Hotels want a wheeled reception robot that drives up to guests in the lobby, greets them, recognises faces, listens and talks. It shows menus on its chest and points the way with two arms and a moving head. The arms only gesture and carry nothing. Staff work beside it all day, so it must stay upright when leaned on. It must also stand still at rest, keep its head and arms up when power is cut, and have a stop control that cuts every drive. Staff have to reach the electronics without taking the arms off.

It works indoors on dry, level floors without sills. It runs for a shift and charges overnight from a 230 V socket. The hotels' menus are laid out for an 18.5-inch landscape touchscreen with a VESA 100 mount, used standing.

The maker is a small robot workshop. It cannot laminate fibreglass, and steel moulds are ruled out at this volume.

| Target or limit | Value |
|---|---|
| Yearly number | 120 |
| Height, head level | 1450 mm ± 25 |
| Width and length, arms hanging | 850 mm at most |
| Mass | 90 kg at most |
| Travel speed | at least 0.45 m/s |
| On-board supply | 12 V nominal |
| Running time at 110 W full draw | 8 h |
| Recharge, robot off | 12 h at most |
| Push at 1.1 m height, any direction, without falling | 120 N |
| Sideways pull on a hand, no damage | 150 N |
| Push on the screen, no damage | 100 N |
| Arm lift from hanging | at least 80° |
| Force at the hand when the arm is blocked | 40 N at most |
| Head turn / nod, each way | at least 50° / 10° |

## Design

**What guests do to it**

1. **Three loads govern.** They are a 120 N push at 1.1 m, 150 N sideways on a hand and 100 N on the screen. The mass budget is 71 kg, but the chosen pieces add up to about 79 kg, an estimate still to be weighed. I use 79 kg for drives and tipping.

**Standing up to a push**

2. **Two driven wheels in front, two castors behind.** Driven wheels in the middle with castors at both ends would turn more neatly. On a rigid chassis, though, a shallow hollow unloads the drive wheels, and suspension would let the robot rock whenever the screen is touched.

3. **The torso leans forward 10°.** The chest stands about 100 mm ahead of the base, so a guest's feet have room under the screen. The screen's centre is 1009 mm high and it leans back 36°. Eyes at 1600 mm look at it squarely from (1600 − 1009)/tan 36° = 0.81 m.

4. **The tail balances the lean.** The battery stands between the castors on a steel bar of 160 × 35 × 300 mm, 13.2 kg. The centre of mass is estimated at 148 mm behind the wheels and 412 mm up. The castors lift at 79 × 9.81 × 0.148/1.1 = 104 N, so wheels alone miss the target. Toe guards 10 mm above the floor catch the robot after 5° and raise the limit to about 155 N. Without the bar it would fall at about 110 N. Three acetal skids guard the sides and tail.

**Driving and standing still**

5. **Worm gearmotors, 50:1, 60 rpm, on 165 mm wheels.** Speed is π × 0.165 × 60/60 = 0.52 m/s. Rolling at 2% and speeding up at 0.5 m/s² need 15 + 40 = 55 N; two motors at 3 N m give 2 × 3/0.0825 = 73 N. The worm's 3.4° lead angle holds the robot at rest. A freer gearbox would need brakes, with their drivers and wiring. Each axle runs in its own two 6203 bearings, so the gearbox carries no wheel load.

**A frame inside a soft skin**

6. **A welded column of 25 × 25 × 1.5 mm tube takes the loads.** The hand load puts 150 N × 0.49 m = 74 N m into a shoulder, too much for a thin plastic skin to carry.

7. **Base, torso and head are 3 mm ABS, vacuum formed in front and back halves.** The torso is about 530 mm wide and 900 mm tall. Printed, it would be many glued and sanded sections. Forming asks for draft, so each shell has about 3° or more at its seam. The front shells of base and torso are bonded to brackets where these stand on the frame, so that the holes match. Rear shells are screwed on, six M4 for the base and four for the torso.

**Arms that give way**

8. **One powered axis at each shoulder.** A 2 kg arm (estimate) with its centre at most 0.3 m out needs 5.9 N m; the motor gives 9 N m. Its worm keeps the arm up without power. A limiter inside the gearbox slips at 9 N m, so a forced arm does not break the worm. Rubber-sleeved stops stand 10° beyond the −15° to 90° range.

9. **The hand load runs through metal from the wrist up.**
   - Spar, 20 × 2 mm aluminium tube: about 175 MPa at its lower hub screw; 6061-T6 yields at about 240.
   - Shaft, 15 mm, 42CrMo4: 74 N m/332 mm³ = 220 MPa; quenched and tempered, it yields above 600.
   - Two 6002 bearings 40 mm apart: 74/0.04 = 1.85 kN, against a static rating of about 2.85.
   - Bracket, 4 mm S355: 220 MPa with the arm swung fully back, under the yield of 355.
   - Claw's PA12 plug, 15.6 mm: 150 × 61/373 = 25 MPa; printed PA12 bears about 45.

**A head that stays where it is left**

10. **Pan: a servo through 48:24 teeth.** The pair doubles its torque. The ±64° between stops uses 256° of the servo's 270°. A hollow spindle, bore 22 mm, takes the cables.

11. **Tilt: two opposed torsion springs.** They give 1.6 N m per radian against the head's 1.75. At 15° only 0.15 × 0.26 = 0.04 N m is left for the servo's gear drag. A friction clutch slips at 1.8 N m, below the servo's 3.2 N m stall torque.

12. **The neck ends in a ball about the tilt axis.** The head's funnel keeps a 3 mm gap round it at every tilt, so this gap never closes on a finger.

**Power, stop and wiring**

13. **A 12.8 V, 75 Ah LiFePO4 battery.** It holds 960 Wh; a shift at full draw takes 880 Wh. Lead at about 35 Wh/kg would weigh 25 kg and be drained flat daily. The 8 A charger is double-insulated, and the cord plugs straight into it, so no mains wire runs through the robot.

14. **The stop button has two contacts, each dropping one of two motor relays in series.** Together they cut both wheels, both arms and both head servos. It stands behind the neck, between the shoulders.

15. **Looms are tied to the column and the electronics tray.** Head leads pass through the spindle and cross the tilt axis in a loose braid. The arms carry no wires. Leads to the removable covers unplug, at the sensor or at a plug pair.

**Making 120 a year**

- Large shells: formed ABS, routed, drilled and painted.
- Arms: rotomoulded PA6, because they are closed hollow bodies.
- Shell brackets, claws, ducts and small covers: printed PA12, which needs no mould. Light guides: printed resin.
- Chassis, brackets and trays: laser-cut sheet, bent with an inside radius of 1.5 thicknesses.
- Shafts, housings and spindle: turned.
- Seven circuit boards of five kinds.
- Bought: gearmotors, servos, wheels, castors, bearings, battery, charger, screen, computer, eight sonars, camera, microphones, speakers and fan.

**Assembly and service**

1. Bolt skids, toe guards, drives, castors and counterweight to the chassis, then screw the battery tray to the counterweight.
2. Add column, charger and ports, screen, shoulders, electronics, neck and head carrier.
3. Slide the battery in from behind, strap it down and lay the looms.
4. Fit body shells, face and head hatch, then the arms.

For service the rear base cover comes off first, then the torso's back, with the arms in place.

**Check against the brief**

- Yearly number: met; no piece needs a steel mould.
- Height: met, 1454 mm with the head level.
- Width and length: met, about 740 and 750 mm.
- Mass: met on the 79 kg estimate; to be weighed.
- Speed: met, 0.52 m/s.
- Supply: met, 12.8 V.
- Running time: missed at full draw once the battery is worn below 92% of its capacity. When new, the full rated capacity gives 960/110 = 8.7 h; to be tested, because the robot shuts down at 12.0 V, before the battery is quite empty. To last a shift when worn to 80%, the battery must give at least 880/0.8/12.8 = 86 Ah when new before it falls to 12.0 V; the room, weight and recharge of such a battery have to be worked out.
- Recharge: met, 880/12.8/8 = 8.6 h plus a short taper.
- Push: about 145 N in the worst direction, an estimate for a push that builds up slowly; to be tested. A sudden 120 N from behind swings the robot onto its toe guards, and whether they then stop it has to be worked out before release. A wheel or castor can lift from 104 N.
- Hand pull: met with the arm hanging, by the stresses above; to be proved on the printed claw. Missed with the arm raised to 90°: the hand is then 1.24 m up, and 150 N there may tip the robot. The side skids must reach further out, at the cost of foot room beside the robot, until it withstands 150 × 1.24 = 186 N m to either side; how far has to be worked out from the weighed robot.
- Screen push: met. With the push at the middle the bracket sees about 23 MPa and the posts under 25 MPa. At the display's side edge the bracket sees about 70 MPa, still well under its yield of about 160 MPa.
- Arm lift: met, 90°.
- Blocked hand: (9 + 5.9)/0.435 = 34 N at the wrist, with the arm's weight helping; to be tested, because scatter in the limiter's slip torque can use up the margin. Near the elbow the same torque gives about 70 N. A limiter set to 10 N m would give 37 N at the wrist, and leave only 3 N for the scatter.
- Head: met, 60° and 15°.
- Screen: met, 18.5 inch on VESA 100.
- Driving up to guests, recognising faces, listening and talking: not shown yet. Camera, microphones, speakers and computer are in the model; the software has to be written, and tried in a lobby.

I accept these weak spots. The worms stop anyone rolling the robot with its drives off. It takes no sills. One more I can't accept: it has no bumper or floor sensor, so it relies on sonars and slows to 0.15 m/s when one sees something within 1 m ahead. A sonar can miss a child or a stair: soft contact strips on skirt and chest, and floor sensors at both ends, must cut the motor relays, with give and reach worked out from the stopping distance so that nobody stays pinned. The model below doesn't have these strips and sensors yet, nor the larger battery and the further reach of the side skids, and all of them must be in it before its release.

design.py (build123d, millimetres) builds the pieces and their assembly, and ends with product, the parts list, where each made piece names the folder of its shop programs. Part 1 of 5:

FILE: design.py
import math
from functools import cache

from build123d import *


# ---------------------------------------------------------------- axes and main sizes
LEAN, SEAM_LEAN = 10, 5  # the column, and the seam between front and back shells, lean forward
NECK_Z = 1200  # where both leaning planes cross the pan axis
SHOULDER_Y, SHOULDER_Z = 41, 965
TILT_Z = 1272
ARM_X = 318  # plane in which forearm and claw swing
ELBOW = (54, 758)  # y, z
FOREARM_DROP = 34
FOREARM_LENGTH = 292
SCREEN_CENTRE = (-206, 1009)  # y, z of the bezel's face
SCREEN_LEAN = 36
WAIST_Z = 348
BASE_SEAM_Y = 74
SKIRT_Z = 28
WALL = 3  # body and head are formed ABS, the arms rotomoulded PA6
SEAM_GAP = 0.2  # each shell stops so far short of its seam
SIDES = (1, -1)  # the robot's left, right
UP, DOWN, FRONT, BACK = (0, 0, 1), (0, 0, -1), (0, -1, 0), (0, 1, 0)
CUT, KEEP = Mode.SUBTRACT, Mode.INTERSECT
ACROSS, FACING, FLIP = Plane.YZ.location, Plane.XZ.location, Rot(180, 0, 0)  # sketches in (y, z) along x; in (x, z) toward the front


def sin(a):
    return math.sin(math.radians(a))


def cos(a):
    return math.cos(math.radians(a))


def seam_y(z):
    return (NECK_Z - z) * sin(SEAM_LEAN) / cos(SEAM_LEAN)


# Frames: x across, y up along the plane, z out of it toward the front.
COLUMN, SEAM = (Plane((0, 0, NECK_Z), (1, 0, 0), (0, -cos(a), -sin(a))) for a in (LEAN, SEAM_LEAN))
SCREEN = Plane((0, *SCREEN_CENTRE), (1, 0, 0), (0, -cos(SCREEN_LEAN), sin(SCREEN_LEAN)))
DRAFT = 3  # of each shell at the seam
TORSO_FOOT_V = -885  # the torso ends inside the base's collar

# ---------------------------------------------------------------- the skin's control cages
# A row: softness of the crease along it (0: none), of the front corner and of the flank's edges; then front (y, z),
# front corner, cheek, flank front (x, y, z), seam (x, z), flank rear, back corner (x, y, z), back (y
TORSO_ROWS = [
    (0, 50, 60, (6, 260), (152, 12, 262), (164, 40, 266), (167, 60, 272), (169, 276), (160, 225, 288), (124, 272, 294), (280, 296)),
    (0, 50, 60, (6, 322), (152, 12, 322), (164, 40, 322), (167, 58, 322), (169, 322), (160, 222, 324), (124, 272, 325), (280, 325)),
    (0, 50, 60, (3, 358), (153, 9, 358), (164, 36, 358), (167, 55, 358), (169, 358), (160, 220, 358), (125, 272, 358), (280, 358)),
    (0, 60, 60, (-88, 432), (174, -76, 432), (189, -22, 432), (193, 20, 430), (196, 428), (184, 212, 428), (140, 274, 428), (282, 428)),
    (0, 60, 60, (-196, 552), (202, -178, 552), (226, -92, 552), (231, -20, 552), (235, 552), (225, 195, 552), (168, 278, 552), (290, 552)),
    (0, 60, 60, (-258, 690), (222, -240, 690), (247, -136, 692), (254, -45, 695), (259, 698), (250, 182, 700), (188, 280, 700), (298, 700)),
    (0, 45, 18, (-284, 810), (231, -275, 810), (252, -165, 810), (258, -60, 812), (264, 815), (255, 178, 815), (192, 276, 815), (296, 815)),
    (8, 9, 12, (-288, 897), (227, -287, 898), (253, -175, 898), (258, -62, 898), (264, 898), (256, 176, 898), (192, 270, 898), (290, 898)),
    (0, 9, 10, (-203, 1013), (228, -203, 1013), (252, -130, 1008), (260, -52, 1002), (264, 998), (256, 170, 998), (188, 256, 1000), (276, 1000)),
    (0, 9, 10, (-147, 1090), (229, -147, 1090), (257, -108, 1080), (261, -44, 1066), (264, 1060), (256, 162, 1060), (182, 238, 1066), (258, 1068)),
    (5, 9, 10, (-119, 1129), (227, -120, 1127), (251, -88, 1107), (259, -38, 1100), (264, 1098), (255, 150, 1096), (176, 218, 1106), (238, 1110)),
    (50, 12, 10, (-151, 1155), (219, -106, 1133), (238, -72, 1131), (252, -34, 1128), (256, 1131), (253, 132, 1124), (166, 192, 1140), (210, 1146)),
    (0, 60, 60, (-106, 1163), (146, -82, 1158), (166, -54, 1159), (178, -28, 1162), (182, 1166), (178, 100, 1161), (110, 140, 1167), (152, 1172)),
]
NECK_ROWS = [(86, -21, 6), (62, -17, 6), (60, 10, 6), (59, 42, 5), (59, 70, 5)]  # radius, height over NECK_Z, forward slope
NECK_TOP_V = 14
SCOOP_TOP, SCOOP_FOOT = (187, 869), (158, 636)  # x, z
SCOOP_WIDTH, SCOOP_DEPTH = 92, 19
BASE_ROWS = [  # the collar clears the torso by 5 in front, 4 at the sides and 6 behind
    (0, 60, 60, (-122, -10), (160, -118, -10), (244, -60, -10), (264, 5, -10), (269, -10), (236, 335, -10), (200, 420, -10), (424, -10)),
    (0, 60, 60, (-150, 35), (172, -148, 35), (272, -80, 35), (287, 5, 35), (292, 35), (254, 340, 35), (216, 438, 35), (442, 35)),
    (0, 60, 60, (-174, 130), (184, -170, 125), (272, -90, 110), (287, 0, 100), (291, 100), (250, 335, 105), (210, 443, 125), (449, 130)),
    (10, 60, 60, (-190, 284), (184, -184, 276), (260, -100, 242), (274, -4, 228), (280, 228), (226, 310, 204), (172, 436, 240), (444, 250)),
    (0, 60, 60, (-104, 324), (180, -98, 318), (224, -42, 298), (228, 12, 296), (232, 298), (196, 290, 284), (146, 392, 308), (404, 316)),
    (0, 50, 60, (-16, 340), (161, -8, 338), (174, 26, 333), (177, 50, 333), (180, 334), (171, 226, 333), (136, 290, 337), (299, 338)),
    (0, 50, 60, (-8, 344), (158, -1, 344), (171, 30, 344), (175, 53, 344), (177, 344), (168, 224, 344), (132, 279, 344), (287, 344)),
    (0, 50, 60, (-7, 370), (158, 0, 370), (171, 30, 370), (175, 53, 370), (177, 370), (168, 224, 370), (132, 279, 370), (287, 370)),
]
# Head, from the face back: y, crown z, top corner (x, z), jaw corner (x, z), under the cheek (x, z)
HEAD_SEAM_Y, HEAD_BACK_Y, FACE_MIDDLE = -80, 178, 1345
HEAD_ROWS = [
    (-170, 1450, (157, 1434), (131, 1270), (74, 1225), 1220),
    (HEAD_SEAM_Y, 1455, (162, 1439), (138, 1265), (77, 1220), 1215),
    (20, 1450, (145, 1433), (122, 1270), (66, 1228), 1222),
    (90, 1443, (132, 1425), (110, 1290), (60, 1250), 1245),
    (150, 1424, (112, 1409), (99, 1328), (54, 1300), 1296),
    (174, 1404, (95, 1395), (87, 1338), (46, 1324), 1321),
    (HEAD_BACK_Y, 1388, (76, 1384), (72, 1346), (38, 1339), 1337),
]
FACE_CENTRE, FACE_R, RIM_R = (0, 272, 1305), 420, 5  # the sphere of visor and rim, and the rim's edge
VISOR_EDGE = [(0, 1441), (70, 1439), (120, 1433), (137, 1418), (140, 1385), (138, 1345), (130, 1303), (110, 1264), (68, 1238), (0, 1230)]
# Upper arm: z, inner face, outer edges and outer crown (x), front and back (y)
UPPER_ARM_ROWS = [
    (702, 305, 342, 346, 72, 104), (706, 288, 350, 355, 48, 122), (745, 274, 356, 362, 12, 138), (800, 272, 354, 365, -22, 146), (865, 271, 354, 368, -38, 152),
    (935, 271, 354, 370, -40, 156), (992, 271, 353, 365, -30, 150), (1014, 271, 338, 352, -10, 140), (1042, 273, 324, 330, 16, 122), (1044, 285, 312, 316, 40, 98),
]
# Forearm: distance from the elbow, half width, under and over its axis, fullness (2 an ellipse, 4 nearly square)
FOREARM_ROWS = [*((s, 37.2, 37.2, 37.2, 2) for s in (-20, 26, 52)), (80, 45, 48, 45, 2.3), (140, 49, 52, 48, 2.4), (215, 44, 47, 41, 2.7), (270, 31, 39, 31, 3.4), (305, 23, 34, 25, 4.2)]
# x outward, y back along the forearm, z out of its upper face
FOREARM = Plane((ARM_X, *ELBOW), (1, 0, 0), (0, -sin(FOREARM_DROP), cos(FOREARM_DROP)))
WRIST = FOREARM.location * Pos(0, -FOREARM_LENGTH, 0)

# ---------------------------------------------------------------- what the skin carries
GLUE, PAINT = 0.2, 0.06  # bond line, coat
STRIP_W, STRIP_T = 20, 6  # the strips behind the seams
STRIP_END_X = 96  # a shoulder strip ends at its full thickness, short of the neck's flare
BEZEL, BEZEL_RISE, BEZEL_T, BEZEL_BEVEL = (438, 271), 5.5, 5, 4
DISPLAY, SCREEN_CASE, GLASS_Z = (410, 230), (432, 258, 38), -4.5
WINDOW, ROUTED_R = (BEZEL[0] + 2.4, BEZEL[1] + 2.4), 4
VESA = [(x, y) for x in (-50, 50) for y in (-50, 50)]  # VESA 100, M4
SONAR_D, SONAR_BARB_Z, BUTTON_HOLE, SHOULDER_HOLE = 19, -3.8, 22.3, 44
SHOULDER_NOTCH = [(SHOULDER_Y, SHOULDER_Z), (SHOULDER_Y - 16, SHOULDER_Z)]  # it opens to the seam
BELLY_SONAR, BASE_SONAR = (189, 838), (120, 252)  # x, z
BACK_SONAR, TAIL_SONAR = (150, 835), (135, 215)
STOP_BUTTON_Y = 180  # between the shoulders, behind the neck
POWER_BUTTON = (140, 268)  # y, z on the base's right side
NUT_GAPS = {"stop": 0.3, "power": 0.5}  # a panel nut bears on the curved wall by its rim
VENT = (96, 7)
VENT_ROWS = [first + 13 * k for first in (-270, -800) for k in range(6)]
PORT_WINDOW, PORT_AT = (76, 38, 10), (141, 138)  # one on each side of the tail; x, z
EYE, EYE_PITCH, EYE_DOT, CAMERA_Z = (73, 1362), 8.3, 4.4, 1368
EYE_HOLE = 5.6  # in the mask: the light pipes stand free in their holes, and the four screws place the guide
EYE_DOTS = [((i - 3.5) * EYE_PITCH, (j - 3.5) * EYE_PITCH) for j in range(8) for i in range(8) if math.hypot(i - 3.5, j - 3.5) < 4]
MASK_T = 2
NOSE_WELL, NOSE_STEM, NOSE_POD = (46, 1238, 1414, 4), (32, 1240, 1330, 2), (38, 1308, 1410, 0.5)  # in the mask: width, from and to z, depth
NOSE_DIMPLES = [(7, 0, 1323), (5, 0, 1248), *((4.5, 22 * sin(a), CAMERA_Z + s * 22 * cos(a)) for s in SIDES for a in range(-40, 41, 20))]
GUIDE_Z, EYE_BOARD_Z, CAMERA_BOARD_Z = -15, -20, -22  # behind the visor's face
CAMERA_HOLES = [(-14, 14), (14, -14)]
CAMERA_RING = [(18, -3, 0), (23, 0, 2.5)], [(14.5, -3, 2.5)]  # turned pieces: outside and bore, as steps (diameter, from, to)
NECK_HOLE, NECK_HOLE_Y, SPEAKER_HOLE = 188, -15, 56
EAR = [(-22, 1424), (4, 1290), (165, 1370)]  # y, z; seen edge on
ARM_COVER = [(-8, 1008), (122, 1008), (128, 920), (104, 790), (-4, 790), (-20, 900)]  # y, z
RIB_X, RIB_W, RIB_H, RIB_START = -15, 28, 9, (110, 145)  # under the forearm's inner side
ARM_COVER_T, HUB_WINDOW, ELBOW_D, DISC_POST = 3.2, (52, 106, 6, (SHOULDER_Y, SHOULDER_Z - 27)), 74, 14
COVER_SCREWS, COVER_INSERT = [(-12, 895), (110, 895), (28, 999)], 3.5
COVER_EDGE_R, CUFF_LAND = 0.8, 1.5  # the arm cover's rim and the claw's cuff end blunt, in no feather edge
RIGHT_ARM_POSE, THUMB_RANGE = 2, 62
# Claw outlines: outward, and along from the wrist
FINGER_BACK, FINGER_HOLLOW = [(23, 0), (32, 30), (40, 62), (32, 90), (14, 113), (0, 124)], [(0, 90), (17, 79), (20, 59), (7, 48), (-16, 43), (-25, 24), (-23, 0)]
THUMB_BACK, THUMB_HOLLOW = [(-14, 16), (-37, 35), (-45, 62), (-32, 92), (0, 117)], [(0, 88), (-17, 76), (-22, 58), (-10, 44), (0, 33)]
THUMB_PIVOT, THUMB_T, THUMB_SCREW_Z, WAVE_T = (-8, -26), 16, -16.8, 0.7

# ---------------------------------------------------------------- chassis and column
PLATE, SHEET, BEND = 4, 2, 1.5  # plate, sheet, inside bend radius in thicknesses
CLEAR = {2: 2.4, 3: 3.4, 4: 4.5, 5: 5.5, 6: 6.6, 8: 9}
CLINCH = {4: (5.4, 7.9, 2), 5: (6.4, 8.7, 2), 6: (8.7, 11, 4)}  # shank, body, height
CHASSIS_Z = 30
DECK_Z = CHASSIS_Z + PLATE
EDGE_BREAK = 0.3  # fingers reach the deck's rim under the skirt: it is chamfered on both faces, and drawn square
CHASSIS_EDGE = [(160, -128), (188, -107), (188, 76), (276, 76), (272, 150), (244, 292)]  # notched for the wheels
WING_X, WING_Y = (87, 208), (300, 400)  # the chassis' tail is folded up beside the battery, and out over each castor
AXLE_Y, WHEEL_D, WHEEL_W, TRACK = -24, 165, 40, 430
DRIVE_X = 160  # outer face of a drive bracket
DRIVE_BOLTS = [(x, y) for x in (-48, -24) for y in (-68, 68)]
CASTOR_X, CASTOR_Y, CASTOR_H, CASTOR_D, CASTOR_TRAIL, CASTOR_PITCH = 158, 358, 100, 75, 24, 48
WING_Z = CASTOR_H + PLATE
PANEL_Y, PANEL_T, USB_X, ISOLATOR_X = 412, 3, -120, -159  # the floor of the port wells, and what stands in the right one
ISOLATOR_L, ISOLATOR_STUDS, LUG_T = 36, [(-10, 0), (10, 0)], 1  # the switch's depth behind its panel, its M6 studs; thickness of a ring terminal
SKID_Z, GUARD_Z, SKID_SEAT_Z = 9, 10, 18  # skids and toe guards catch the robot if it tips: their heights over the floor, and that of their screws' seats
SKIDS, SKID_RIM, SKID_BEVEL, SKID_BORE = [(253, 160), (-253, 160), (0, 385)], 16, 2, 12  # a skid's rim reaches out under the skirt
SKID = ([(70, 0, SKID_RIM), (40, SKID_RIM, CHASSIS_Z - SKID_Z)], [(SKID_BORE, 0, SKID_SEAT_Z - SKID_Z), (6, SKID_SEAT_Z - SKID_Z, CHASSIS_Z - SKID_Z)])
TOE_GUARD = [(100, -137), (150, -137), (186, -122), (218, -101), (241, -82), (241, -70), (170, -70), (148, -102), (100, -102)]  # it follows the skirt
GUARD_BOLTS, TYRE_GAP = [(114, -116), (174, -98)], 4
COVER_FIXINGS, BRACKET_FOOT, BRACKET_H = {"nose": (76, CHASSIS_EDGE[0][1]), "side": (256, 102)}, 8, 34
COVER_BOLTS = [COVER_FIXINGS["side"]]
BASE_SCREWS = {"nose": [], "side": [(96, 54), (88, 190)], "tail": [(PORT_AT[0], PORT_AT[1] + 31)]}  # through the rear cover: y, z on its flank; x, z on its tail
BATTERY, BATTERY_Y, BATTERY_POLES = (170, 260, 180), 293, {"plus": (-55, -100), "minus": (55, -100)}  # far back, against the lean of the torso
WEIGHT_W, WEIGHT_T, WEIGHT_R, WEIGHT_Y = 160, 35, 2, (-170, 130)  # a flat bar under the battery's tray balances the torso's lean; y from the battery's middle
WEIGHT_BOLTS, WEIGHT_PINS, WEIGHT_THREADS = [(0, -120), (0, 35)], [(-55, -40), (55, -40)], {8: 15, 4: 8}  # the threads' depths by size
WEIGHT_PIN, WEIGHT_PIN_HOLE, SKID_RELIEF = (6, (-PLATE, 12)), 6.4, (8, 3)  # a pin's diameter and span; its hole in the chassis; diameter and depth over the tail skid's screw
BATTERY_Z, ROD_L, FUSE_STUDS = DECK_Z + WEIGHT_T + SHEET, 175, [(0, -20), (0, 20)]
TRAY_SCREWS, FRONT_LIP_W = [(x, y) for x in (-55, 55) for y in (-160, -145)], 70  # the lip between the screws holds the battery in a sudden stop
CHARGER, FUSE_AT = (66, 140, 48), (-196, 190)
CHARGER_AT, CHARGER_EARS = (CASTOR_X, PANEL_Y - PANEL_T - 0.5 - CHARGER[1] / 2), [(s * (CHARGER[0] / 2 + 7), 0) for s in SIDES]
TUBE, TUBE_WALL, POST_X, CRUSH_D, CRUSH_HOLE = 25, 1.5, 110, 10, 10.2
RAIL_Z, BEAM_Z, BEAM_HALF, TIE_Z = DECK_Z + PLATE, 1020, 195, 480
RAIL_Y, RAIL_BOLTS, STRAP_Y = (92, CHASSIS_EDGE[-1][1]), [(141, 112), (141, 274)], 311
BEAM_TOP, TIE_VENT = BEAM_Z + TUBE, (4, 130)  # the vent's diameter and y


def post_y(post, z):
    return post[0] + (post[1] - post[0]) * (z - RAIL_Z) / (BEAM_Z - RAIL_Z)


# The rear posts lie behind the column's plane; bars on their front carry the torso, and the tray is on their back.
POST_W = -70
REAR_POST = tuple(((NECK_Z - z) * sin(LEAN) - POST_W) / cos(LEAN) for z in (RAIL_Z, BEAM_Z))  # y at the rail and under the beam
FRONT_POST = (114, 2 * SHOULDER_Y - REAR_POST[1])
BAR_W = POST_W + 1.5 * TUBE
BARS = {"chest": (-320, 238), "hip": (-640, 203)}  # place up that plane, half length
BAR_SCREW_IN, FLANK_SCREW_IN = 16, {"chest": 140, "hip": 16}  # from the bar's end; behind the seam, and clear of the hanging arm
STRIP_SPANS = {"hip": (-830, -500), "chest": (-495, -270), "shoulder": (-200, -25), "base": (DECK_Z, 325)}  # up the seam
TRAY_V, TRAY_SIZE = -500, (340, 460)
TRAY = COLUMN.location * Pos(0, TRAY_V, POST_W - TUBE / 2) * Rot(0, 180, 0)  # x to the robot's right, y up, z backward
TRAY_BOLTS = [(x, y) for x in (-POST_X, POST_X) for y in (-205, 215)]
COMPUTER, COMPUTER_Y = (182, 182, 50), -8  # its screws lie between the boards
STANDOFF_H, PCB, BOARD_R, BOARD_HOLE = 10, 1.6, 3, 3.2
BOARDS = {"Power board": (170, 110), "Motor driver": (100, 80), "Controller": (110, 70), "Sonar board": (90, 70), "Eye board": (74, 74)}
BOARD_PLACES = [("Power board", 0, -150), ("Motor driver", 55, -12), ("Motor driver", -55, -12), ("Controller", -50, 125), ("Sonar board", 60, 125)]
BUS, LOGIC_FEED = "GND BUS_A BUS_B", "DRIVES_ON SHUT_DOWN RUNNING GND +5V GND +7V4 GND"
BOARD_PLUGS = {  # JST family, and the nets from pin 1 on
    "Power board": {"J2": ("VH", "UNPLUGGED LOGIC GND CHARGER"), "J3": ("XH", "BUTTON GND"), "J4": ("XT60", "GND LEFT"), "J5": ("XT60", "GND RIGHT"),
                    "J6": ("VH", "COMPUTER GND SCREEN GND AMPLIFIER GND FAN GND"), "J7": ("XH", LOGIC_FEED), "J8": ("XH", "UNPLUGGED COIL_1 UNPLUGGED COIL_2")},
    "Motor driver": {"J1": ("XT60", "GND +12V"), "J2": ("VH", "WHEEL_A WHEEL_B"), "J3": ("VH", "ARM_A ARM_B"), "J4": ("PH", BUS), "J5": ("PH", "+5V GND HALL_A HALL_B"),
                     "J6": ("PH", "+5V ANGLE GND LIMIT_1 GND LIMIT_2 GND")},
    "Controller": {"J1": ("XH", LOGIC_FEED), "J3": ("PH", BUS), "J4": ("PH", BUS), "J5": ("PH", BUS + " +5V"), "J6": ("XH", "GND +7V4 PAN LIMIT_1 GND LIMIT_2 GND"),
                   "J7": ("XH", "GND +7V4 TILT GND +5V EYE_1 GND +5V EYE_2")},
    "Sonar board": {"J1": ("PH", BUS + " FEED"), **{f"J{k + 2}": ("PH", " ".join(f"GND +5V ECHO_{4 * k + n}" for n in (1, 2, 3, 4))) for k in (0, 1)}},
}
AMPLIFIER, AMPLIFIER_AT = (80, 40, 22), (0, 205)
CONVERTER, CONVERTERS = (60, 44, 21), {"Computer": (-45, 128), "Touchscreen": (45, 128)}  # on the tray's front, by what each feeds
TRAY_TIES = {"low": (132, -205), "wheel": (132, -110), "supply": (132, -60), "arm": (132, 10), "top": (68, 205), "neck": (92, 205), "sonar 1": (152, 50), "sonar 2": (152, -70), "sonar 3": (152, -205)}
GROMMET_AT, GROMMET_HOLE = (143, 112), 32
SOCKETS = {"USB-A": (13.2, 5.8), "HDMI": (15, 5.6), "barrel": (7, 7), "jack": (4, 4), "JST XH 2": (7.4, 5.8), "JST XH 4": (12.4, 5.8), "JST PH 3": (7.9, 4.5), "JST ZH 5": (9.1, 3.5),
           "JST PH 4": (9.9, 4.5), "JST VH 2": (8, 8.5), "Mini-Fit 2x2": (9.7, 9.7), "XT30": (10.3, 5.3), "C7": (17, 11)}
COMPUTER_PORTS = {"supply": ("barrel", -72, 68), "video": ("HDMI", -44, 68), "touch": ("USB-A", -18, 68), "camera": ("USB-A", 4, 78), "microphones": ("USB-A", 26, 78),
                  "audio": ("jack", 50, 78), "controller": ("USB-A", 70, 60), "port": ("USB-A", 60, -68)}
SCREEN_PORTS = {"supply": ("barrel", 66, -85), "video": ("HDMI", 42, -85), "touch": ("USB-A", 16, -85)}
AMPLIFIER_PORTS = {"supply": ("JST XH 2", 28, 0), "speakers": ("JST XH 4", 0, 8), "audio": ("jack", -28, -8)}
CONVERTER_PORTS = {"input": ("JST VH 2", -16, 8), "output": ("XT30", 16, -8)}
CHARGER_PORTS = {"mains": ("C7", PORT_AT[0] - CHARGER_AT[0], 1), "output": ("Mini-Fit 2x2", 0, -1)}  # x, and the end of the case; IEC 60320 C8 for the mains
MAINS_PITCH = 8.6  # between the pins of an IEC 60320 C8 inlet
SCREEN_BOLTS_Z = (1000, 960)
FAN_Y, FAN_Z, FAN_PITCH, FAN_BOLT_X = 222, 992, 71.5, 28

# ---------------------------------------------------------------- wheel and shoulder units; z runs outward from the bracket's outer face
BEARINGS = {"6203": (17, 40, 12), "6002": (15, 32, 9), "6806": (30, 42, 7), "608": (8, 22, 7)}
RING_GRIP = 0.01  # axles, shoulder shafts and spindle are m5 in their bearings
RELIEF, RELIEF_RAMP, RELIEFS = 0.3, 1.5, {17: (15, 33), 15: (12, 41), 30: (15, 57)}  # by diameter: from and to where a shaft is thinner, between its two seats
CIRCLIPS = {10: (9.6, 1, 3.3), 15: (14.3, 1, 3.6), 17: (16.2, 1, 3.8)}  # DIN 471: groove, thickness, lug
SPIGOT = 6  # of a gearbox: it centres bracket and housing, and shuts the bearings in
WHEEL_BOX = dict(width=56, half=36, worm=30, bore=14, key=5, spigot=40, circle=64, screw=6, motor=63, length=150, plug_side=-1, ports={"motor": ("JST VH 2", -7, 0), "encoder": ("JST PH 4", 7, 0)})
ARM_BOX = dict(width=46, half=32, worm=25, bore=14, key=5, spigot=32, circle=55, screw=5, motor=42, length=115, plug_side=1, ports={"motor": ("JST VH 2", 0, 0)})
WHEEL_HOUSING = [(78, 0, 7), (50, 7, 50)], [(40, 0, 46), (34, 46, 50)]
WHEEL_SPACER = [(23, 0, 20)], [(17.2, 0, 20)]  # the spacers stand between the inner rings
AXLE = [(13.98, -60, -2), (17 + RING_GRIP, -2, 46), (22, 46, 53), (16.98, 53, 76.5)], []
AXLE_KEYS, KEY_L, WHEEL_HUB = [(14, -32), (17, 65)], 20, (53, 77)  # DIN 6885: shaft diameter, place
AXLE_THREAD, KEY_GRIP = 16, 0.02  # keyways are P9
SHOULDER_X, SHOULDER_BOLTS_X = 209, (146, 180)
SHOULDER_HOUSING = [(68, 0, 7), (42, 7, 49), (37, 49, 55)], [(32, 0, 51), (27, 51, 55)]
SHOULDER_SPACER = [(20, 0, 31)], [(15.2, 0, 31)]
HUB_D, HUB_T, HUB_L, HUB_BORE, SPAR_D, SPAR_WALL, SPAR_R, SPAR_TOP = 44, 28, 75, 16, 20, 2, 50, 32
HUB_Z, HUB_KEYWAY, SHAFT_HOLE = ARM_X - SHOULDER_X - HUB_T / 2, 10.3, 27  # DIN 6885; the hole in the arm's shell
SEAT_END_Z = HUB_Z + HUB_T - 1
STOP_T, STOP_R, STOP_D, STOP_PILLAR = 8, 42, 14, 25  # thickness of stop plate and cam; the stops' radius, diameter and length
STOP_PLATE_Z, STOP_POSTS = -PLATE - ARM_BOX["width"] - STOP_T, [(0, STOP_R), (0, -STOP_R)]
CAM_Z, CARRIER_Z, CAM_TURN, CAM_SQUARE = -67, STOP_PLATE_Z - STOP_PILLAR, 82.5, 11
CAM_FACES = (CAM_Z - STOP_T / 2, CAM_Z + STOP_T / 2)
SHOULDER_SHAFT = [(10, -75, CAM_FACES[0]), (13.98, CAM_FACES[0], -2), (15 + RING_GRIP, -2, 51), (19, 51, 53), (23, 53, HUB_Z), (HUB_BORE - 0.02, HUB_Z, SEAT_END_Z), (12, SEAT_END_Z, 143)], []
SHAFT_KEYS, SHAFT_THREAD_Z, POT_SCREW_Z, POT_BORE = [(14, -27), (HUB_BORE, ARM_X - SHOULDER_X)], SEAT_END_Z + 2.7, -60.5, 20
ARM_RANGE, PAN_RANGE, TILT_RANGE = (-15, 90), 60, 15
HUB_SCREWS, WRIST_SCREW = (44, 64), 16  # below the shoulder; behind the wrist
SPAR_KNEE = (ELBOW[0] - SHOULDER_Y) / cos(FOREARM_DROP)  # along the forearm, under the shoulder
SPAR_DROP, SPAR_REACH = SHOULDER_Z - ELBOW[1] + SPAR_KNEE * sin(FOREARM_DROP), FOREARM_LENGTH - SPAR_KNEE - 1
KNEE = Pos(0, -SPAR_KNEE, 0) * Rot(-FOREARM_DROP, 0, 0)  # in the forearm, z up the spar
ROLLER, ROLLER_D, SWITCH_T, SWITCH_HOLES = (6.3, 14.4), 4.8, 6.4, [(-4.75, 0), (4.75, 0)]
SWITCH_STROKE, OVERRUN = 2.4, 10  # a switch trips at 2.0 and bears 2.8; degrees from the range's end to the stop
CAM_NOSE_R, LEVER_ROOT = 20, ((-9.2, -8), (2, 7.8), 3.6)

# ---------------------------------------------------------------- neck and head carrier
PILLAR_X, PILLAR_H, NECK_PLATE_T = 78, 80, 5
NECK_PLATE_Z = BEAM_TOP + PILLAR_H  # the pan unit's sizes run up from this face
PAN_HOUSING = [(45.9, 1, 5), (74, 5, 10), (56, 10, 65)], [(39.5, 1, 7), (42, 7, 65)]
PAN_SPACER = [(33.8, 0, 2), (41.4, 2, 42), (33.8, 42, 44)], [(30.7, 0, 44)]  # its belly centres it in the housing until the spindle is in
SPINDLE = [(29.97, -25, 7), (30 + RING_GRIP, 7, 65), (33.5, 65, 80), (52, 80, 87)], [(22, -25, 87)]
PAN_CIRCLE, CAP_CIRCLE, CAP_THREAD, YOKE_CIRCLE = 66, 49, 7, 42
MODULE, GEAR_TEETH, PINION_TEETH, GEAR_FACE, BACKLASH = 1.5, 48, 24, 8, 0.1
GEAR_Z, GEAR_PIN_Z, TRIP_PIN_R = -24.5, 14, 26
STOP_PIN, PAN_STOP, TILT_STOP = 6, PAN_RANGE + 4, TILT_RANGE + 1  # the pins' diameter, and where they stop the head
TILT_PINS = [(20, 14), (20, -14)]  # above and beside the tilt axis
PAN_POSTS = [(PAN_CIRCLE / 2 * cos(PAN_STOP + 12), s * PAN_CIRCLE / 2 * sin(PAN_STOP + 12)) for s in SIDES]  # they are the nuts of two of the housing's screws
PAN_SCREW = (-PAN_CIRCLE / 2, 0)
PAN_GEAR = [(MODULE * (GEAR_TEETH + 2), 0, GEAR_FACE), (42, GEAR_FACE, 21), (33.8, 21, 31.5)], [(30.04, 0, 31.5)]  # its nose bears on the lower bearing's inner ring
PAN_PINION = [(MODULE * (PINION_TEETH + 2), 0, GEAR_FACE)], [(7, 0, GEAR_FACE)]
PAN_CENTRES = MODULE * (GEAR_TEETH + PINION_TEETH) / 2
SERVO_EARS, SERVO_MID, HORN_Z, HORN_HOLES = [(x, y) for x in (-34.85, 14.65) for y in (-5, 5)], -10.1, 16.5, [(0, -7.5), (0, 7.5)]
SLEEVE_D, SLEEVE_WALL, SLEEVE_SCREWS = 106, 2.5, [(x, y) for x in (-25, 25) for y in (-17, 17)]
BALL_R, BALL_RIM, BALL_GAP, THROAT_LIP, THROAT_LAP = 75, -25, 3, -29, 8  # the sleeve's ball lies about the tilt axis; heights are from there
YOKE_Z, YOKE_X, YOKE_T, YOKE_W = NECK_PLATE_Z + 87, 38, 3, 46
CLUTCH_D, LINING_T, CLUTCH_T, SHIM_T, DISC_SPRING_H = 22, 1, 3, 2, 0.75  # 380 N on two linings: the servo's trunnion slips in the yoke at 1.8 N m
TILT_GAP = LINING_T + CLUTCH_T + SHIM_T  # between cheek and block
ARBOR_BORE, ARBOR_D, ARBOR_T = 8.4, 21, TILT_GAP - SHIM_T  # a DIN 7349 washer, on which the right spring's coil rides as the left one's does on the clutch
TRUNNION, TRUNNION_FLAT, TRUNNION_FLAT_Z = ([(8, -19.5, TILT_GAP + 7), (11.5, TILT_GAP + 7, TILT_GAP + 11), (22, TILT_GAP + 11, TILT_GAP + 16)], []), 3.2, LINING_T + CLUTCH_T + 0.5
SPRING_WIRE, SPRING_R, SPRING_TURNS, SPRING_PITCH, SPRING_LEGS, SPRING_PRELOAD = 1.8, 13, 1.5, 2, (18, 22), 20  # the pair gives 1.6 N m a radian against the head's 1.75
SPRING_Z, ANCHOR_REACH = 1.5, 13  # where the coil begins, from the cheek; where its first leg bears
BLOCK_X, BLOCK_T, BLOCK_W, BLOCK_H, BLOCK_SCREW_Y = YOKE_X + TILT_GAP, 10, 40, 43, 13
BLOCK_SEAT, BLOCK_LIP, BLOCK_THREAD = 21.99, 18, 10  # the seat is M7 for a 608 bearing
CARRIER_DECK_Z, CARRIER_SIDE_X, CARRIER_Y = TILT_Z + BLOCK_H, 104, (-60, HEAD_BACK_Y - WALL - 25)
SPEAKER_AT, SPEAKER_PITCH, LOOM_POST_Y = (46, 1368), 63, 23
FACE_SCREWS, HATCH_SCREWS = [(x, z) for x in (-25, 25) for z in (1333, 1410)], [(-28, 1364), (28, 1364)]
MIC_AT, MIC_PITCH, MIC_PORTS, MIC_H = (0, -96, 1436.5), 76, (-24, -8, 8, 24), 9
SPEAKER_BOX, SPEAKER_LEAD, DUCT_D, DUCT_MOUTH = (82, 45, 2.5), (30, 0), 72, 58  # the box's side, depth and wall; where the lead leaves it
FOAM_T, FOAM_GAP = 6, 4.5  # of the seals at speakers and microphones: free and fitted


# ---------------------------------------------------------------- sculpted bodies
def eased(points, steps, closed):
    """Points on the cubic B-spline of a control polygon; steps: how many to each span."""
    p = [points[-1], *points, *points[:2]] if closed else [points[0] * 2 - points[1], *points, points[-1] * 2 - points[-2]]
    p, out = [tuple(v) for v in p], []
    for k, count in enumerate(steps):
        for i in range(count):
            t = i / count
            w = ((1 - t) ** 3, 3 * t**3 - 6 * t * t + 4, -3 * t**3 + 3 * t * t + 3 * t + 1, t**3)
            out.append(Vector(*(sum(f * v[c] for f, v in zip(w, p[k : k + 4])) / 6 for c in range(3))))
    return out if closed else [*out, points[-1]]


def beside(a, b, soft):
    """The control point that holds a crease at a, on the way to b."""
    return a + (b - a) * min(soft / (b - a).length, 1 / 3)


def creased(points, softness):
    """A control polygon with creases at the numbered points; a softness of 60 rounds a corner right out."""
    out = []
    for k, p in enumerate(points):
        if softness.get(k):
            a, b = beside(p, points[k - 1], softness[k]), beside(p, points[k + 1], softness[k])
            out += [a, p + ((a + b) / 2 - p) * 0.5 * (softness[k] / 60) ** 2, b]
        else:
            out.append(p)
    return out


def both_sides(half):
    return half + [Vector(-p.X, p.Y, p.Z) for p in half[-2:0:-1]]


def body_ring(row, seam_at):
    _, corner_soft, flank_soft, front, corner, cheek, flank, seam, rear, hip, back = row
    front, back, corner, hip = Vector(0, *front), Vector(0, *back), Vector(corner), Vector(hip)
    crown = lambda mid, end: Vector(0.6 * end.X, mid.Y + 0.2 * (end.Y - mid.Y), mid.Z + 0.2 * (end.Z - mid.Z))
    half = [front, crown(front, corner), corner, Vector(cheek), Vector(flank), Vector(seam[0], seam_at(seam[1]), seam[1]), Vector(rear), hip, crown(back, hip), back]
    half = creased(half, {2: corner_soft, 4: flank_soft, 5: 2, 6: flank_soft})
    return [*half[:9], (half[8] + half[9]) / 2, *half[9:12], (half[11] + half[12]) / 2, *half[12:]]


def neck_ring(r, height, slope):
    """A round that is widest on the seam, so that both shells leave their tools."""
    turns, z = [*range(0, 90, 9), 88, 90, 92, *range(102, 181, 13)], NECK_Z + height
    return [Vector(r * sin(a), seam_y(z) * sin(a) ** 8 - r * cos(a), z - r * cos(a) * sin(slope)) for a in turns]


def drafted(halves, pull, seam=11):
    """The whole cage from its half rings, with draft on the two ribs at each side of the seam."""
    for j, half in enumerate(halves):
        out = (halves[min(j + 1, len(halves) - 1)][seam] - halves[max(j - 1, 0)][seam]).cross(pull).normalized()
        for k in range(seam - 2, seam + 3):
            reach = half[k] - half[seam]
            half[k] -= out * (reach.dot(out) + abs(reach.dot(pull)) * sin(DRAFT))
    return [both_sides(half) for half in halves]


def surface(cage, around, along, softness=lambda rib: {}):
    """Rings of points on the smooth surface of a control cage; softness gives the creases of each rib, counted from the front."""
    ribs = [creased(list(rib), softness(min(k, len(cage[0]) - k))) for k, rib in enumerate(zip(*cage))]
    along = along if isinstance(along, list) else [along] * (len(ribs[0]) - 1)
    around = around + around[::-1] if isinstance(around, list) else [around] * len(ribs)
    return [eased(list(ring), around, True) for ring in zip(*(eased(rib, along, False) for rib in ribs))]


def inward(rings, depth):
    """The rings moved into the body along its normals; depth is a size or a function of the point."""
    out = []
    for j, ring in enumerate(rings):
        below, above = rings[max(j - 1, 0)], rings[min(j + 1, len(rings) - 1)]
        way = lambda a, p, b: b - a if a is p or b is p else (p - a) * ((b - p).length / (p - a).length) + (b - p) * ((p - a).length / (b - p).length)
        normals = [way(ring[i - 1], p, ring[(i + 1) % len(ring)]).cross(way(below[i], p, above[i])).normalized() for i, p in enumerate(ring)]
        out.append([p - n * (depth(p) if callable(depth) else depth) for p, n in zip(ring, normals)])
    return out


def lofted(rings, first, last):
    """The solid through the rings, with its ends flat and square to the two directions."""
    flat = lambda ring, way: [p - way * (p.dot(way) - sum(q.dot(way) for q in ring) / len(ring)) for p in ring]
    rings = [flat(rings[0], Vector(first)), *rings[1:-1], flat(rings[-1], Vector(last))]
    return Solid.make_loft([Wire([Edge.make_spline(ring, periodic=True, parameters=list(range(len(ring) + 1)))]) for ring in rings])


def scoop_depth(p):
    """The two belly recesses: steep under their top end, where the sonar looks down, and fading out below."""
    t = (SCOOP_TOP[1] - p.Z) / (SCOOP_TOP[1] - SCOOP_FOOT[1])
    if p.Y > -120 or not 0 < t < 1:
        return 0
    across = (abs(p.X) - SCOOP_TOP[0] - t * (SCOOP_FOOT[0] - SCOOP_TOP[0])) / (SCOOP_WIDTH / 2)
    along = max(1 - t / 0.24, 0) + max((t - 0.76) / 0.24, 0)
    return SCOOP_DEPTH * (1 - 0.55 * t) * max(1 - math.hypot(across, along) ** 3, 0) ** 2


@cache
def torso_rings():
    cage = drafted([body_ring(row, seam_y) for row in TORSO_ROWS] + [neck_ring(*row) for row in NECK_ROWS], SEAM.z_dir)
    brow = lambda rib: {11: 72} if rib < 2 else {10: 30} if 4 < rib <= 16 else {}  # a round lip, whose crease fades on the flanks
    creases = lambda rib: {k: row[0] and (60 if rib > 16 else row[0]) for k, row in enumerate(TORSO_ROWS)} | brow(rib)
    around, along = [4, 9, 6, 5, 3, 3] + [2] * 13, [2, 3, 4, 5, 11, 11, 10, 4, 3, 3, 3, 3, 3, 3, 3, 3, 3, 3, 3, 3, 3, 2, 2]
    return inward(surface(cage, around, along, creases), scoop_depth)


@cache
def base_rings():
    creases = lambda rib: {k: row[0] * min(max(rib - 2, 1), 6) for k, row in enumerate(BASE_ROWS)}  # the crease fades toward the sides
    return surface(drafted([body_ring(row, lambda z: BASE_SEAM_Y) for row in BASE_ROWS], Vector(FRONT)), 2, 4, creases)


@cache
def head_rings(front):
    cage = []
    for y, crown, top, jaw, cheek, chin in HEAD_ROWS[:2] if front else HEAD_ROWS[1:]:
        half = [(0, crown), (0.55 * top[0], crown - 3), top, ((top[0] + jaw[0]) / 2 + 4, (top[1] + jaw[1]) / 2), jaw, cheek, (0, chin)]
        cage.append(both_sides(creased([Vector(x, y, z) for x, z in half], {2: 15, 4: 14})))
    return surface(cage, [2, 3, 5, 5, 3, 3, 3, 3, 3, 2], 3)


@cache
def upper_arm_rings():
    cage = []
    for z, inner, edge, crown, front, back in UPPER_ARM_ROWS:
        deep, mid = back - front, (front + back) / 2
        corners = [(inner, mid), (inner, front + 0.06 * deep), ((inner + edge) / 2, front), (edge, front + 0.17 * deep), (crown, mid), (edge, back - 0.17 * deep), ((inner + edge) / 2, back), (inner, back - 0.06 * deep), (inner, mid)]
        cage.append(creased([Vector(x, y, z) for x, y in corners], {1: 22, 3: 10, 5: 10, 7: 22})[:-1])
    return surface(cage, 2, 3)


@cache
def forearm_rings():
    cage = []
    for s, half, under, over, n in FOREARM_ROWS:
        ways = [(cos(a), sin(a), (abs(cos(a)) ** n + abs(sin(a)) ** n) ** (1 / n)) for a in range(0, 360, 15)]
        cage.append([Vector(half * c / r, -s, (over - under + (over + under) * d / r) / 2) for c, d, r in ways])
    rise = lambda p: sin(90 * min(max((-p.Y - RIB_START[0]) / (RIB_START[1] - RIB_START[0]), 0), 1)) ** 2
    rib = lambda p: RIB_H * rise(p) * max(1 - ((p.X - RIB_X) / (RIB_W / 2)) ** 2, 0) ** 2 * (p.Z < -20)
    return [[p - Vector(0, 0, rib(p)) for p in ring] for ring in surface(cage, 4, 4)]


@cache
def torso_body(depth=0):
    return lofted(inward(torso_rings(), depth), SEAM.y_dir, SEAM.y_dir)


@cache
def base_body(depth=0):
    return lofted(inward(base_rings(), depth), UP, UP)


@cache
def head_body(depth=0):
    return lofted(inward(head_rings(False), depth), BACK, BACK)


@cache
def face_body(depth=0):
    """The head's front: from the middle of the face's sphere, round the rim, and on past the seam."""
    centre, middle, r, ribs = Vector(FACE_CENTRE), Plane(on_face(0, FACE_MIDDLE)).z_dir, RIM_R - depth, []
    core = inward(head_rings(True), RIM_R)
    for front, seam, skin in zip(core[0], core[-1], head_rings(True)[-1]):
        way, out = (front - seam).normalized(), (skin - seam) / RIM_R
        k = (seam - centre).dot(way)
        side = math.sqrt(k * k + (FACE_R - RIM_R) ** 2 - (seam - centre).length ** 2) - k
        rim = seam + way * side
        first = (rim - centre).normalized()
        last = middle + (first - middle * first.dot(middle)).normalized() * 0.1
        steps = lambda whole: [k * r / 3 + (whole - 4 * r) * (k / 12) ** 3 for k in range(1, 13)]
        span = (last - first).length * FACE_R
        face = [centre + (first + (last - first) * (s / span)).normalized() * (FACE_R - depth) for s in steps(span)[::-1]]
        turn = [rim + (first * sin(90 - a) + out * sin(a)).normalized() * r for a in (0, 22.5, 45, 67.5, 90)]
        ribs.append(face + turn + [rim + out * r - way * s for s in steps(side + 15)])
    return lofted([list(ring) for ring in zip(*ribs)], middle, BACK)


@cache
def upper_arm_body(depth=0):
    return lofted(inward(upper_arm_rings(), depth), UP, UP)


@cache
def forearm_body(depth=0):
    return lofted(inward(forearm_rings(), depth), BACK, BACK)


def face_ball(depth=0):
    return Pos(FACE_CENTRE) * Rot(0, 0, 90) * Solid.make_sphere(FACE_R - depth)


def on_face(x, z):
    """The frame on the visor at x, z: y up, z out."""
    out = Vector(x, -math.sqrt(FACE_R**2 - x**2 - (z - FACE_CENTRE[2]) ** 2), z - FACE_CENTRE[2])
    return Plane(Vector(FACE_CENTRE) + out, Vector(UP).cross(out), out).location


def on_skin(body, inside, way, seat=0):
    """The frame where a line from inside leaves the body, z out; in a hollow it is lifted until a seat of that diameter bears."""
    leave = lambda start, along: max(body.find_intersection_points(Axis(start, along)), key=lambda hit: hit[0].dot(Vector(along)))
    point, out = leave(inside, way)
    frame = Plane(point, Vector(UP if abs(out.Z) < 0.9 else BACK).cross(out), out)
    rim = [leave(frame.from_local_coords((*p, -10)), out)[0] for p in circle(seat, 8)] if seat else []
    return frame.offset(max([0, *((p - point).dot(out) for p in rim)])).location


def seam_w(where):
    """How far the seam lies in front of the column's plane, at one of its bars."""
    return -BARS[where][0] * sin(LEAN - SEAM_LEAN) / cos(LEAN - SEAM_LEAN)

@cache
def flank_screw(where, side=1):
    return on_skin(torso_body(), COLUMN.from_local_coords((0, BARS[where][0], seam_w(where) - FLANK_SCREW_IN[where])), (side, 0, 0))


@cache
def base_screws(where, side=1):
    return [on_skin(base_body(), *(((side * u, 100, z), BACK) if where == "tail" else ((0, u, z), (side, 0, 0)))) for u, z in BASE_SCREWS[where]]


@cache
def cover_screws():
    return [on_skin(upper_arm_body(), (ARM_X, *at), (1, 0, 0)) for at in COVER_SCREWS]


@cache
def fittings():
    """Where sonars, buttons and screws sit in each shell: kind, hole, frame."""
    sonars = lambda body, at, way: [("sonar", SONAR_D, on_skin(body, (s * at[0], 100, at[1]), way, 23)) for s in SIDES]
    flank = [("screw", CLEAR[4], flank_screw(where, s)) for where in BARS for s in SIDES]
    skirt = [("screw", CLEAR[5], at) for where in BASE_SCREWS for s in SIDES for at in base_screws(where, s)]  # M4, with room to float
    stop, power = on_skin(torso_body(), (0, STOP_BUTTON_Y, 1000), UP, 30), on_skin(base_body(), (0, *POWER_BUTTON), (-1, 0, 0), 25)
    return {
        "Torso front": sonars(torso_body(), BELLY_SONAR, FRONT),
        "Torso back": sonars(torso_body(), BACK_SONAR, BACK) + flank + [("stop", BUTTON_HOLE, stop)],
        "Base front": sonars(base_body(), BASE_SONAR, FRONT),
        "Base rear": sonars(base_body(), TAIL_SONAR, BACK) + skirt + [("power", BUTTON_HOLE, power)],
    }


# ---------------------------------------------------------------- features
def block(x, y, z, mode=Mode.ADD, at=Location()):
    """A box from and to along each axis; a single size is centred."""
    x, y, z = (sorted(v) if isinstance(v, tuple) else (-v / 2, v / 2) for v in (x, y, z))
    add(at * Solid.make_box(x[1] - x[0], y[1] - y[0], z[1] - z[0], Plane((x[0], y[0], z[0]))), mode=mode)


def rods(d, span, points=((0, 0),), mode=Mode.ADD, at=Location()):
    """Cylinders along the z of a frame."""
    add([at * Solid.make_cylinder(d / 2, abs(span[1] - span[0]), Plane((x, y, min(span)))) for x, y in points], mode=mode)


def holes(d, span, points=((0, 0),), at=Location()):
    rods(d, span, points, CUT, at)


def prism(outline, span, mode=Mode.ADD, at=Location()):
    add([at * Solid.extrude(Pos(0, 0, min(span)) * face, (0, 0, abs(span[1] - span[0]))) for face in outline.faces()], mode=mode)


def circle(d, count, first=0):
    return [(d / 2 * cos(first + 360 * k / count), d / 2 * sin(first + 360 * k / count)) for k in range(count)]


def square(pitch, centre=(0, 0)):
    return [(centre[0] + i * pitch / 2, centre[1] + j * pitch / 2) for i in SIDES for j in SIDES]


def paired(points):
    return [(s * x, y) for s in SIDES for x, y in points]


def board_holes(name):
    w, h = BOARDS[name]
    return [(i * (w / 2 - 6), j * (h / 2 - 6)) for i in SIDES for j in SIDES] + [(-24, 6 - h / 2), (42, 30)] * (name == "Power board")


def rounded(corners, r):
    with BuildSketch(mode=Mode.PRIVATE) as outline:
        with BuildLine():
            Polyline(*corners, close=True)
        make_face()
        fillet(outline.vertices(), r)
    return outline.sketch


def oblong(w, h, r, centre=(0, 0)):
    with BuildSketch(mode=Mode.PRIVATE) as outline:
        with Locations(centre):
            if 2 * r < min(w, h):
                RectangleRounded(w, h, r)
            else:
                SlotOverall(max(w, h), min(w, h), rotation=90 * (h > w))
    return outline.sketch


def tie_bridges(points, t):
    """Pairs of slots for the cable ties of looms that run along y."""
    prism(Compound([oblong(t + 1, 8, 1, (x + s * (t + 2.5), y)) for x, y in points for s in SIDES]), (0, t), CUT)


def hexagon(flats):
    return Face(Wire.make_polygon(circle(flats / cos(30), 6)))


def flatted(d, flat):
    """A round with one flat, on its +x side."""
    with BuildSketch(mode=Mode.PRIVATE) as outline:
        Circle(d / 2)
        with Locations((flat + d / 2, 0)):
            Rectangle(d, d, mode=CUT)
    return outline.sketch


def squared(d, across):
    """The hole for a square that is milled on a shaft."""
    with BuildSketch(mode=Mode.PRIVATE) as outline:
        Circle(d / 2 + 0.1)
        Rectangle(across + 0.1, across + 0.1, mode=KEEP)
    return outline.sketch


def bent(corners, t):
    """The section of a bent sheet, from the corners of its middle line."""
    points = [Vector(p) for p in corners]
    across = [(b - a).normalized().cross(Vector(UP)) * t / 2 for a, b in zip(points, points[1:])]
    shifts = [across[0], *(a + b for a, b in zip(across, across[1:])), across[-1]]
    with BuildSketch(mode=Mode.PRIVATE) as section:
        with BuildLine():
            Polyline(*(p + s for p, s in zip(points, shifts)), *(p - s for p, s in zip(points[::-1], shifts[::-1])), close=True)
        make_face()
        for k in range(1, len(points) - 1):
            inside = shifts[k] if across[k - 1].dot(points[k + 1] - points[k]) > 0 else -shifts[k]
            fillet(section.vertices().sort_by_distance(points[k] + inside)[0], BEND * t)
            fillet(section.vertices().sort_by_distance(points[k] - inside)[0], BEND * t + t)
    return section.sketch


def contour(steps, bore=False, lead=0.5):
    """The (diameter, z) corners of turned steps, with a lead-in chamfer on every edge that stands out."""
    way, out = -1 if bore else 1, []
    for k, (d, z0, z1) in enumerate(steps):
        rises = [way * (d - steps[j][0]) if 0 <= j < len(steps) else d for j in (k - 1, k + 1)]
        out += [(d - way * 2 * lead, z0)] * (rises[0] > 3 * lead) + [(d, z0 + lead * (rises[0] > 0))]
        out += [(d, z1 - lead * (rises[1] > 0))] + [(d - way * 2 * lead, z1)] * (rises[1] > 3 * lead)
    return out


def spun(corners, mode=Mode.ADD):
    """Revolves (diameter, z) corners about z."""
    revolve(Face(Wire.make_polygon([(d / 2, 0, z) for d, z in corners])), Axis.Z, mode=mode)


def turned(outside, bore):
    spun(contour(outside) + (contour(bore, True)[::-1] if bore else [(0, outside[-1][2]), (0, outside[0][1])]))


def circlip_groove(d, face):
    """DIN 471, for a ring that bears on a face above it."""
    groove, t, _ = CIRCLIPS[d]
    spun([(groove, face - t - 0.1), (d + 1, face - t - 0.1), (d + 1, face), (groove, face)], CUT)


def relief_contour(d):
    start, end = RELIEFS[d]
    return [(d + RELIEF, start - RELIEF_RAMP), (d - RELIEF, start + RELIEF_RAMP), (d - RELIEF, end - RELIEF_RAMP), (d + RELIEF, end + RELIEF_RAMP)]


def keyway_outline(width, centre=(0, 0)):
    return oblong(KEY_L, width - KEY_GRIP, width / 2, centre)


def key_seat(d, z, width):
    """The frame on the floor of a DIN 6885 keyway: x along the shaft, z out of it."""
    return Plane((d / 2 - width / 2 - 0.5, 0, z), UP, (1, 0, 0)).location


def gear_outline(teeth):
    pitch = MODULE * teeth / 2
    base, root, tip = pitch * cos(20), pitch - 1.25 * MODULE, pitch + 1.1 * MODULE  # the blank gives the tips
    involute = lambda r: math.degrees(math.sqrt(max(r * r / base**2 - 1, 0)) - math.acos(min(base / r, 1)))
    half = lambda r: 90 / teeth - math.degrees(BACKLASH / 2 / pitch) + involute(pitch) - involute(r)
    radii = [root + (tip - root) * k / 6 for k in range(7)]
    flanks = [[Vector(r, 0).rotate(Axis.Z, 360 * k / teeth - s * half(r)) for r in radii[::s]] for k in range(teeth) for s in SIDES]
    return Face(Wire([edge for a, b in zip(flanks, flanks[1:] + flanks[:1]) for edge in (Edge.make_spline(a), Edge.make_line(a[-1], b[0]))]))


def mirrored(piece):
    """The robot's right-hand piece, from the left-hand one."""
    with BuildPart() as other:
        add(piece)
        mirror(about=Plane.YZ, mode=Mode.REPLACE)
    return other.part


def switch_places(radius, angle):
    """Two limit switches either side of +x, for a cam that reaches that radius."""
    return [Rot(0, 0, s * angle) * Pos(radius + ROLLER_D / 2 - SWITCH_STROKE, 0, 0) * Rot(180 * (s < 0), 0, 0) * Rot(0, 0, 90) * Pos(-ROLLER[0], -ROLLER[1], 0) for s in SIDES]


def switch_holes(places):
    return [tuple((at * Pos(hole)).position)[:2] for at in places for hole in SWITCH_HOLES]


ARM_SWITCHES = switch_places(CAM_NOSE_R, (ARM_RANGE[1] - ARM_RANGE[0]) / 2 + OVERRUN)  # they trip 5 degrees past the range
PAN_SWITCHES = [Rot(0, 0, -90) * at for at in switch_places(TRIP_PIN_R + 2, PAN_RANGE + 6)]  # 2 degrees past it


# ---------------------------------------------------------------- formed shells; each lies on its seam, z the way it leaves the tool
SHELL_FRAMES = {
    "Torso front": SEAM.location,
    "Torso back": SEAM.location * Rot(0, 180, 0),
    "Base front": Pos(0, BASE_SEAM_Y, 0) * FACING,
    "Base rear": Pos(0, BASE_SEAM_Y, 0) * FACING * Rot(0, 180, 0),
    "Head shell": Pos(0, HEAD_SEAM_Y, 0) * FACING,
    "Head hatch": Pos(0, HEAD_SEAM_Y, 0) * FACING * Rot(0, 180, 0),
}


def half_shell(name, body, span):
    own = SHELL_FRAMES[name].inverse()
    add(own * body())
    block(700, span, (SEAM_GAP, 500), KEEP)
    add(own * body(WALL), mode=CUT)
    add([own * at * Pos(0, 0, -9) * Solid.make_cylinder(d / 2, 12) for _, d, at in fittings()[name]], mode=CUT)


def make_torso_front():
    with BuildPart() as shell:
        half_shell("Torso front", torso_body, (TORSO_FOOT_V, NECK_TOP_V))
        prism(oblong(*WINDOW, ROUTED_R, (0, BEZEL_RISE)), (-8, 5), CUT, SEAM.location.inverse() * SCREEN.location)
    return shell.part


def make_torso_back():
    with BuildPart() as shell:
        half_shell("Torso back", torso_body, (TORSO_FOOT_V, NECK_TOP_V))
        holes(SHOULDER_HOLE, (-300, 300), SHOULDER_NOTCH, SHELL_FRAMES["Torso back"].inverse() * ACROSS)
        prism(Compound([oblong(*VENT, VENT[1] / 2, (0, v)) for v in VENT_ROWS]), (60, 400), CUT)
    return shell.part


def make_base_front():
    with BuildPart() as shell:
        half_shell("Base front", base_body, (SKIRT_Z, WAIST_Z))
    return shell.part


def make_base_rear():
    with BuildPart() as shell:
        half_shell("Base rear", base_body, (SKIRT_Z, WAIST_Z))
        prism(Compound([oblong(*PORT_WINDOW, at) for at in paired([PORT_AT])]), (250, 400), CUT)
    return shell.part


def seam_band(rings, seam, span, own=Location()):
    """Stock for a strip behind a seam, on the robot's left; the shell's inside trims it."""
    line = [min((Vector(point(seam.inverse(), *p)) for p in ring if p.X > 0), key=lambda p: abs(p.Z)) for ring in inward(rings, WALL + GLUE + STRIP_T)]
    with BuildSketch(mode=Mode.PRIVATE) as outline:
        with BuildLine():
            inner = Spline(*((p.X, p.Y) for p in line))
            Polyline(inner @ 1, (400, line[-1].Y), (400, line[0].Y), inner @ 0)
        make_face()
        with Locations((0, sum(span) / 2)):
            Rectangle(700, span[1] - span[0], mode=KEEP)
    prism(outline.sketch, (-STRIP_W / 2, STRIP_W / 2), at=own * seam)


def cover_fixing(where, side=1):
    return Pos(side * COVER_FIXINGS[where][0], COVER_FIXINGS[where][1], DECK_Z)


@cache
def make_cover_bracket(where):
    """Bonded into the front cover: the nose ones hook over the chassis' edge, the side ones are screwed to it from above,
    run up behind the seam and take the rear cover's screws."""
    own = cover_fixing(where).inverse()
    with BuildPart() as bracket:
        if where == "nose":
            block(40, (-50, 14), (-PLATE - 4, BRACKET_H))
            jaw = [(-0.2, PLATE / 2 + 0.2), (10, PLATE / 2 + 0.2), (14, PLATE / 2 + 2)]
            prism(Face(Wire.make_polygon([(y, s * z - PLATE / 2) for s in SIDES for y, z in jaw[::s]])), (-20, 20), CUT, ACROSS)
        else:
            block((-11, 60), (-24, 11), (0, BRACKET_FOOT))
            block((12, 60), (-70, 11), (0, BRACKET_H))
            holes(CLEAR[6], (0, BRACKET_FOOT))  # M5, with room to float
        if where == "side":
            seam_band(base_rings(), SHELL_FRAMES["Base front"], STRIP_SPANS["base"], own)
            rods(18, (-16, 0), at=own * base_screws(where)[-1])
        add(own * base_body(WALL + GLUE), mode=KEEP)
        for at in base_screws(where):
            holes(5, (-14, 0), at=own * at)
    return bracket.part


def tail_bolts(side):
    return shifted(CHARGER_EARS, side * CHARGER_AT[0], CHARGER_AT[1])


def make_tail_bracket(side):
    """Stands on a wing of the chassis and takes a screw of the rear cover, whose window it shuts with a well:
    the left one round the charger's own inlet, the right one for isolator and USB port."""
    foot, (x, z), (w, h, r) = (WING_Z, WING_Z + BRACKET_FOOT), PORT_AT, PORT_WINDOW
    floor = (PANEL_T - PANEL_Y, -PANEL_Y)
    with BuildPart() as bracket:
        block((side * (x - w / 2 - 5), side * (WING_X[1] - 2)), (STRAP_Y + 9, PANEL_Y), foot)
        block((side * (x - w / 2 - 5), side * (x + w / 2 + 5)), (PANEL_Y - PANEL_T, 460), (WING_Z, z + h / 2 + 4))
        block((side * (x - 9), side * (x + 9)), (PANEL_Y + 10, 460), (z, BASE_SCREWS["tail"][0][1] + 9))
        add(base_body(WALL + GLUE), mode=KEEP)
        prism(oblong(w, h, r, (side * x, z)), (-460, -PANEL_Y), CUT, FACING)
        prism(oblong(CASTOR_PITCH + 14, CASTOR_PITCH + 14, 7, (side * CASTOR_X, CASTOR_Y)), foot, CUT)
        holes(CLEAR[6], foot, tail_bolts(side))  # M5, with room to float
        holes(5, (-14, 0), at=base_screws("tail", side)[0])
        if side > 0:
            prism(oblong(32, 22, 6, (x, foot[1] + CHARGER[2] / 2)), floor, CUT, FACING)
        else:
            holes(BUTTON_HOLE, floor, [(USB_X, z), (ISOLATOR_X, z)], FACING)
    return bracket.part


def bar_end(where, side=1):
    v, half = BARS[where]
    return COLUMN.location * Pos(side * (half - BAR_SCREW_IN), v, BAR_W)


@cache
def make_torso_bracket(where):
    """Screwed to a bar of the column, and then bonded into the torso's front; it runs along behind the seam and takes a screw of the back."""
    own, screw = bar_end(where).inverse(), seam_w(where) - FLANK_SCREW_IN[where] - BAR_W
    with BuildPart() as bracket:
        block((-12, 80), 40, (0, 14))
        block((24, 80), 40, (0, seam_w(where) + 70))
        if screw < 0:
            block((BAR_SCREW_IN + 2, 80), 24, (screw - 10, 0))
        seam_band(torso_rings(), SEAM.location, STRIP_SPANS[where], own)
        add(own * torso_body(WALL + GLUE), mode=KEEP)
        holes(6, (0, 14))
        holes(5, (-14, 0), at=own * flank_screw(where))
    return bracket.part


@cache
def make_shoulder_strip():
    """Bonded into the torso's front from the arm to the neck; the back slides onto it."""
    with BuildPart() as strip:
        seam_band(torso_rings(), SEAM.location, STRIP_SPANS["shoulder"], SEAM.location.inverse())
        block(2 * STRIP_END_X, 700, 2 * STRIP_W, CUT)
        add(SEAM.location.inverse() * torso_body(WALL + GLUE), mode=KEEP)
    return strip.part


def make_bezel():
    with BuildPart() as bezel:
        with BuildSketch():
            with Locations((0, BEZEL_RISE)):
                RectangleRounded(*BEZEL, ROUTED_R - 1)
            RectangleRounded(*DISPLAY, 2, mode=CUT)
        extrude(amount=BEZEL_T)
        flare = BEZEL_BEVEL * sin(60) / cos(60)
        loft([Pos(0, 0, BEZEL_T - BEZEL_BEVEL) * oblong(*DISPLAY, 2), Pos(0, 0, BEZEL_T) * oblong(DISPLAY[0] + 2 * flare, DISPLAY[1] + 2 * flare, 2 + flare)], ruled=True, mode=CUT)
    return bezel.part
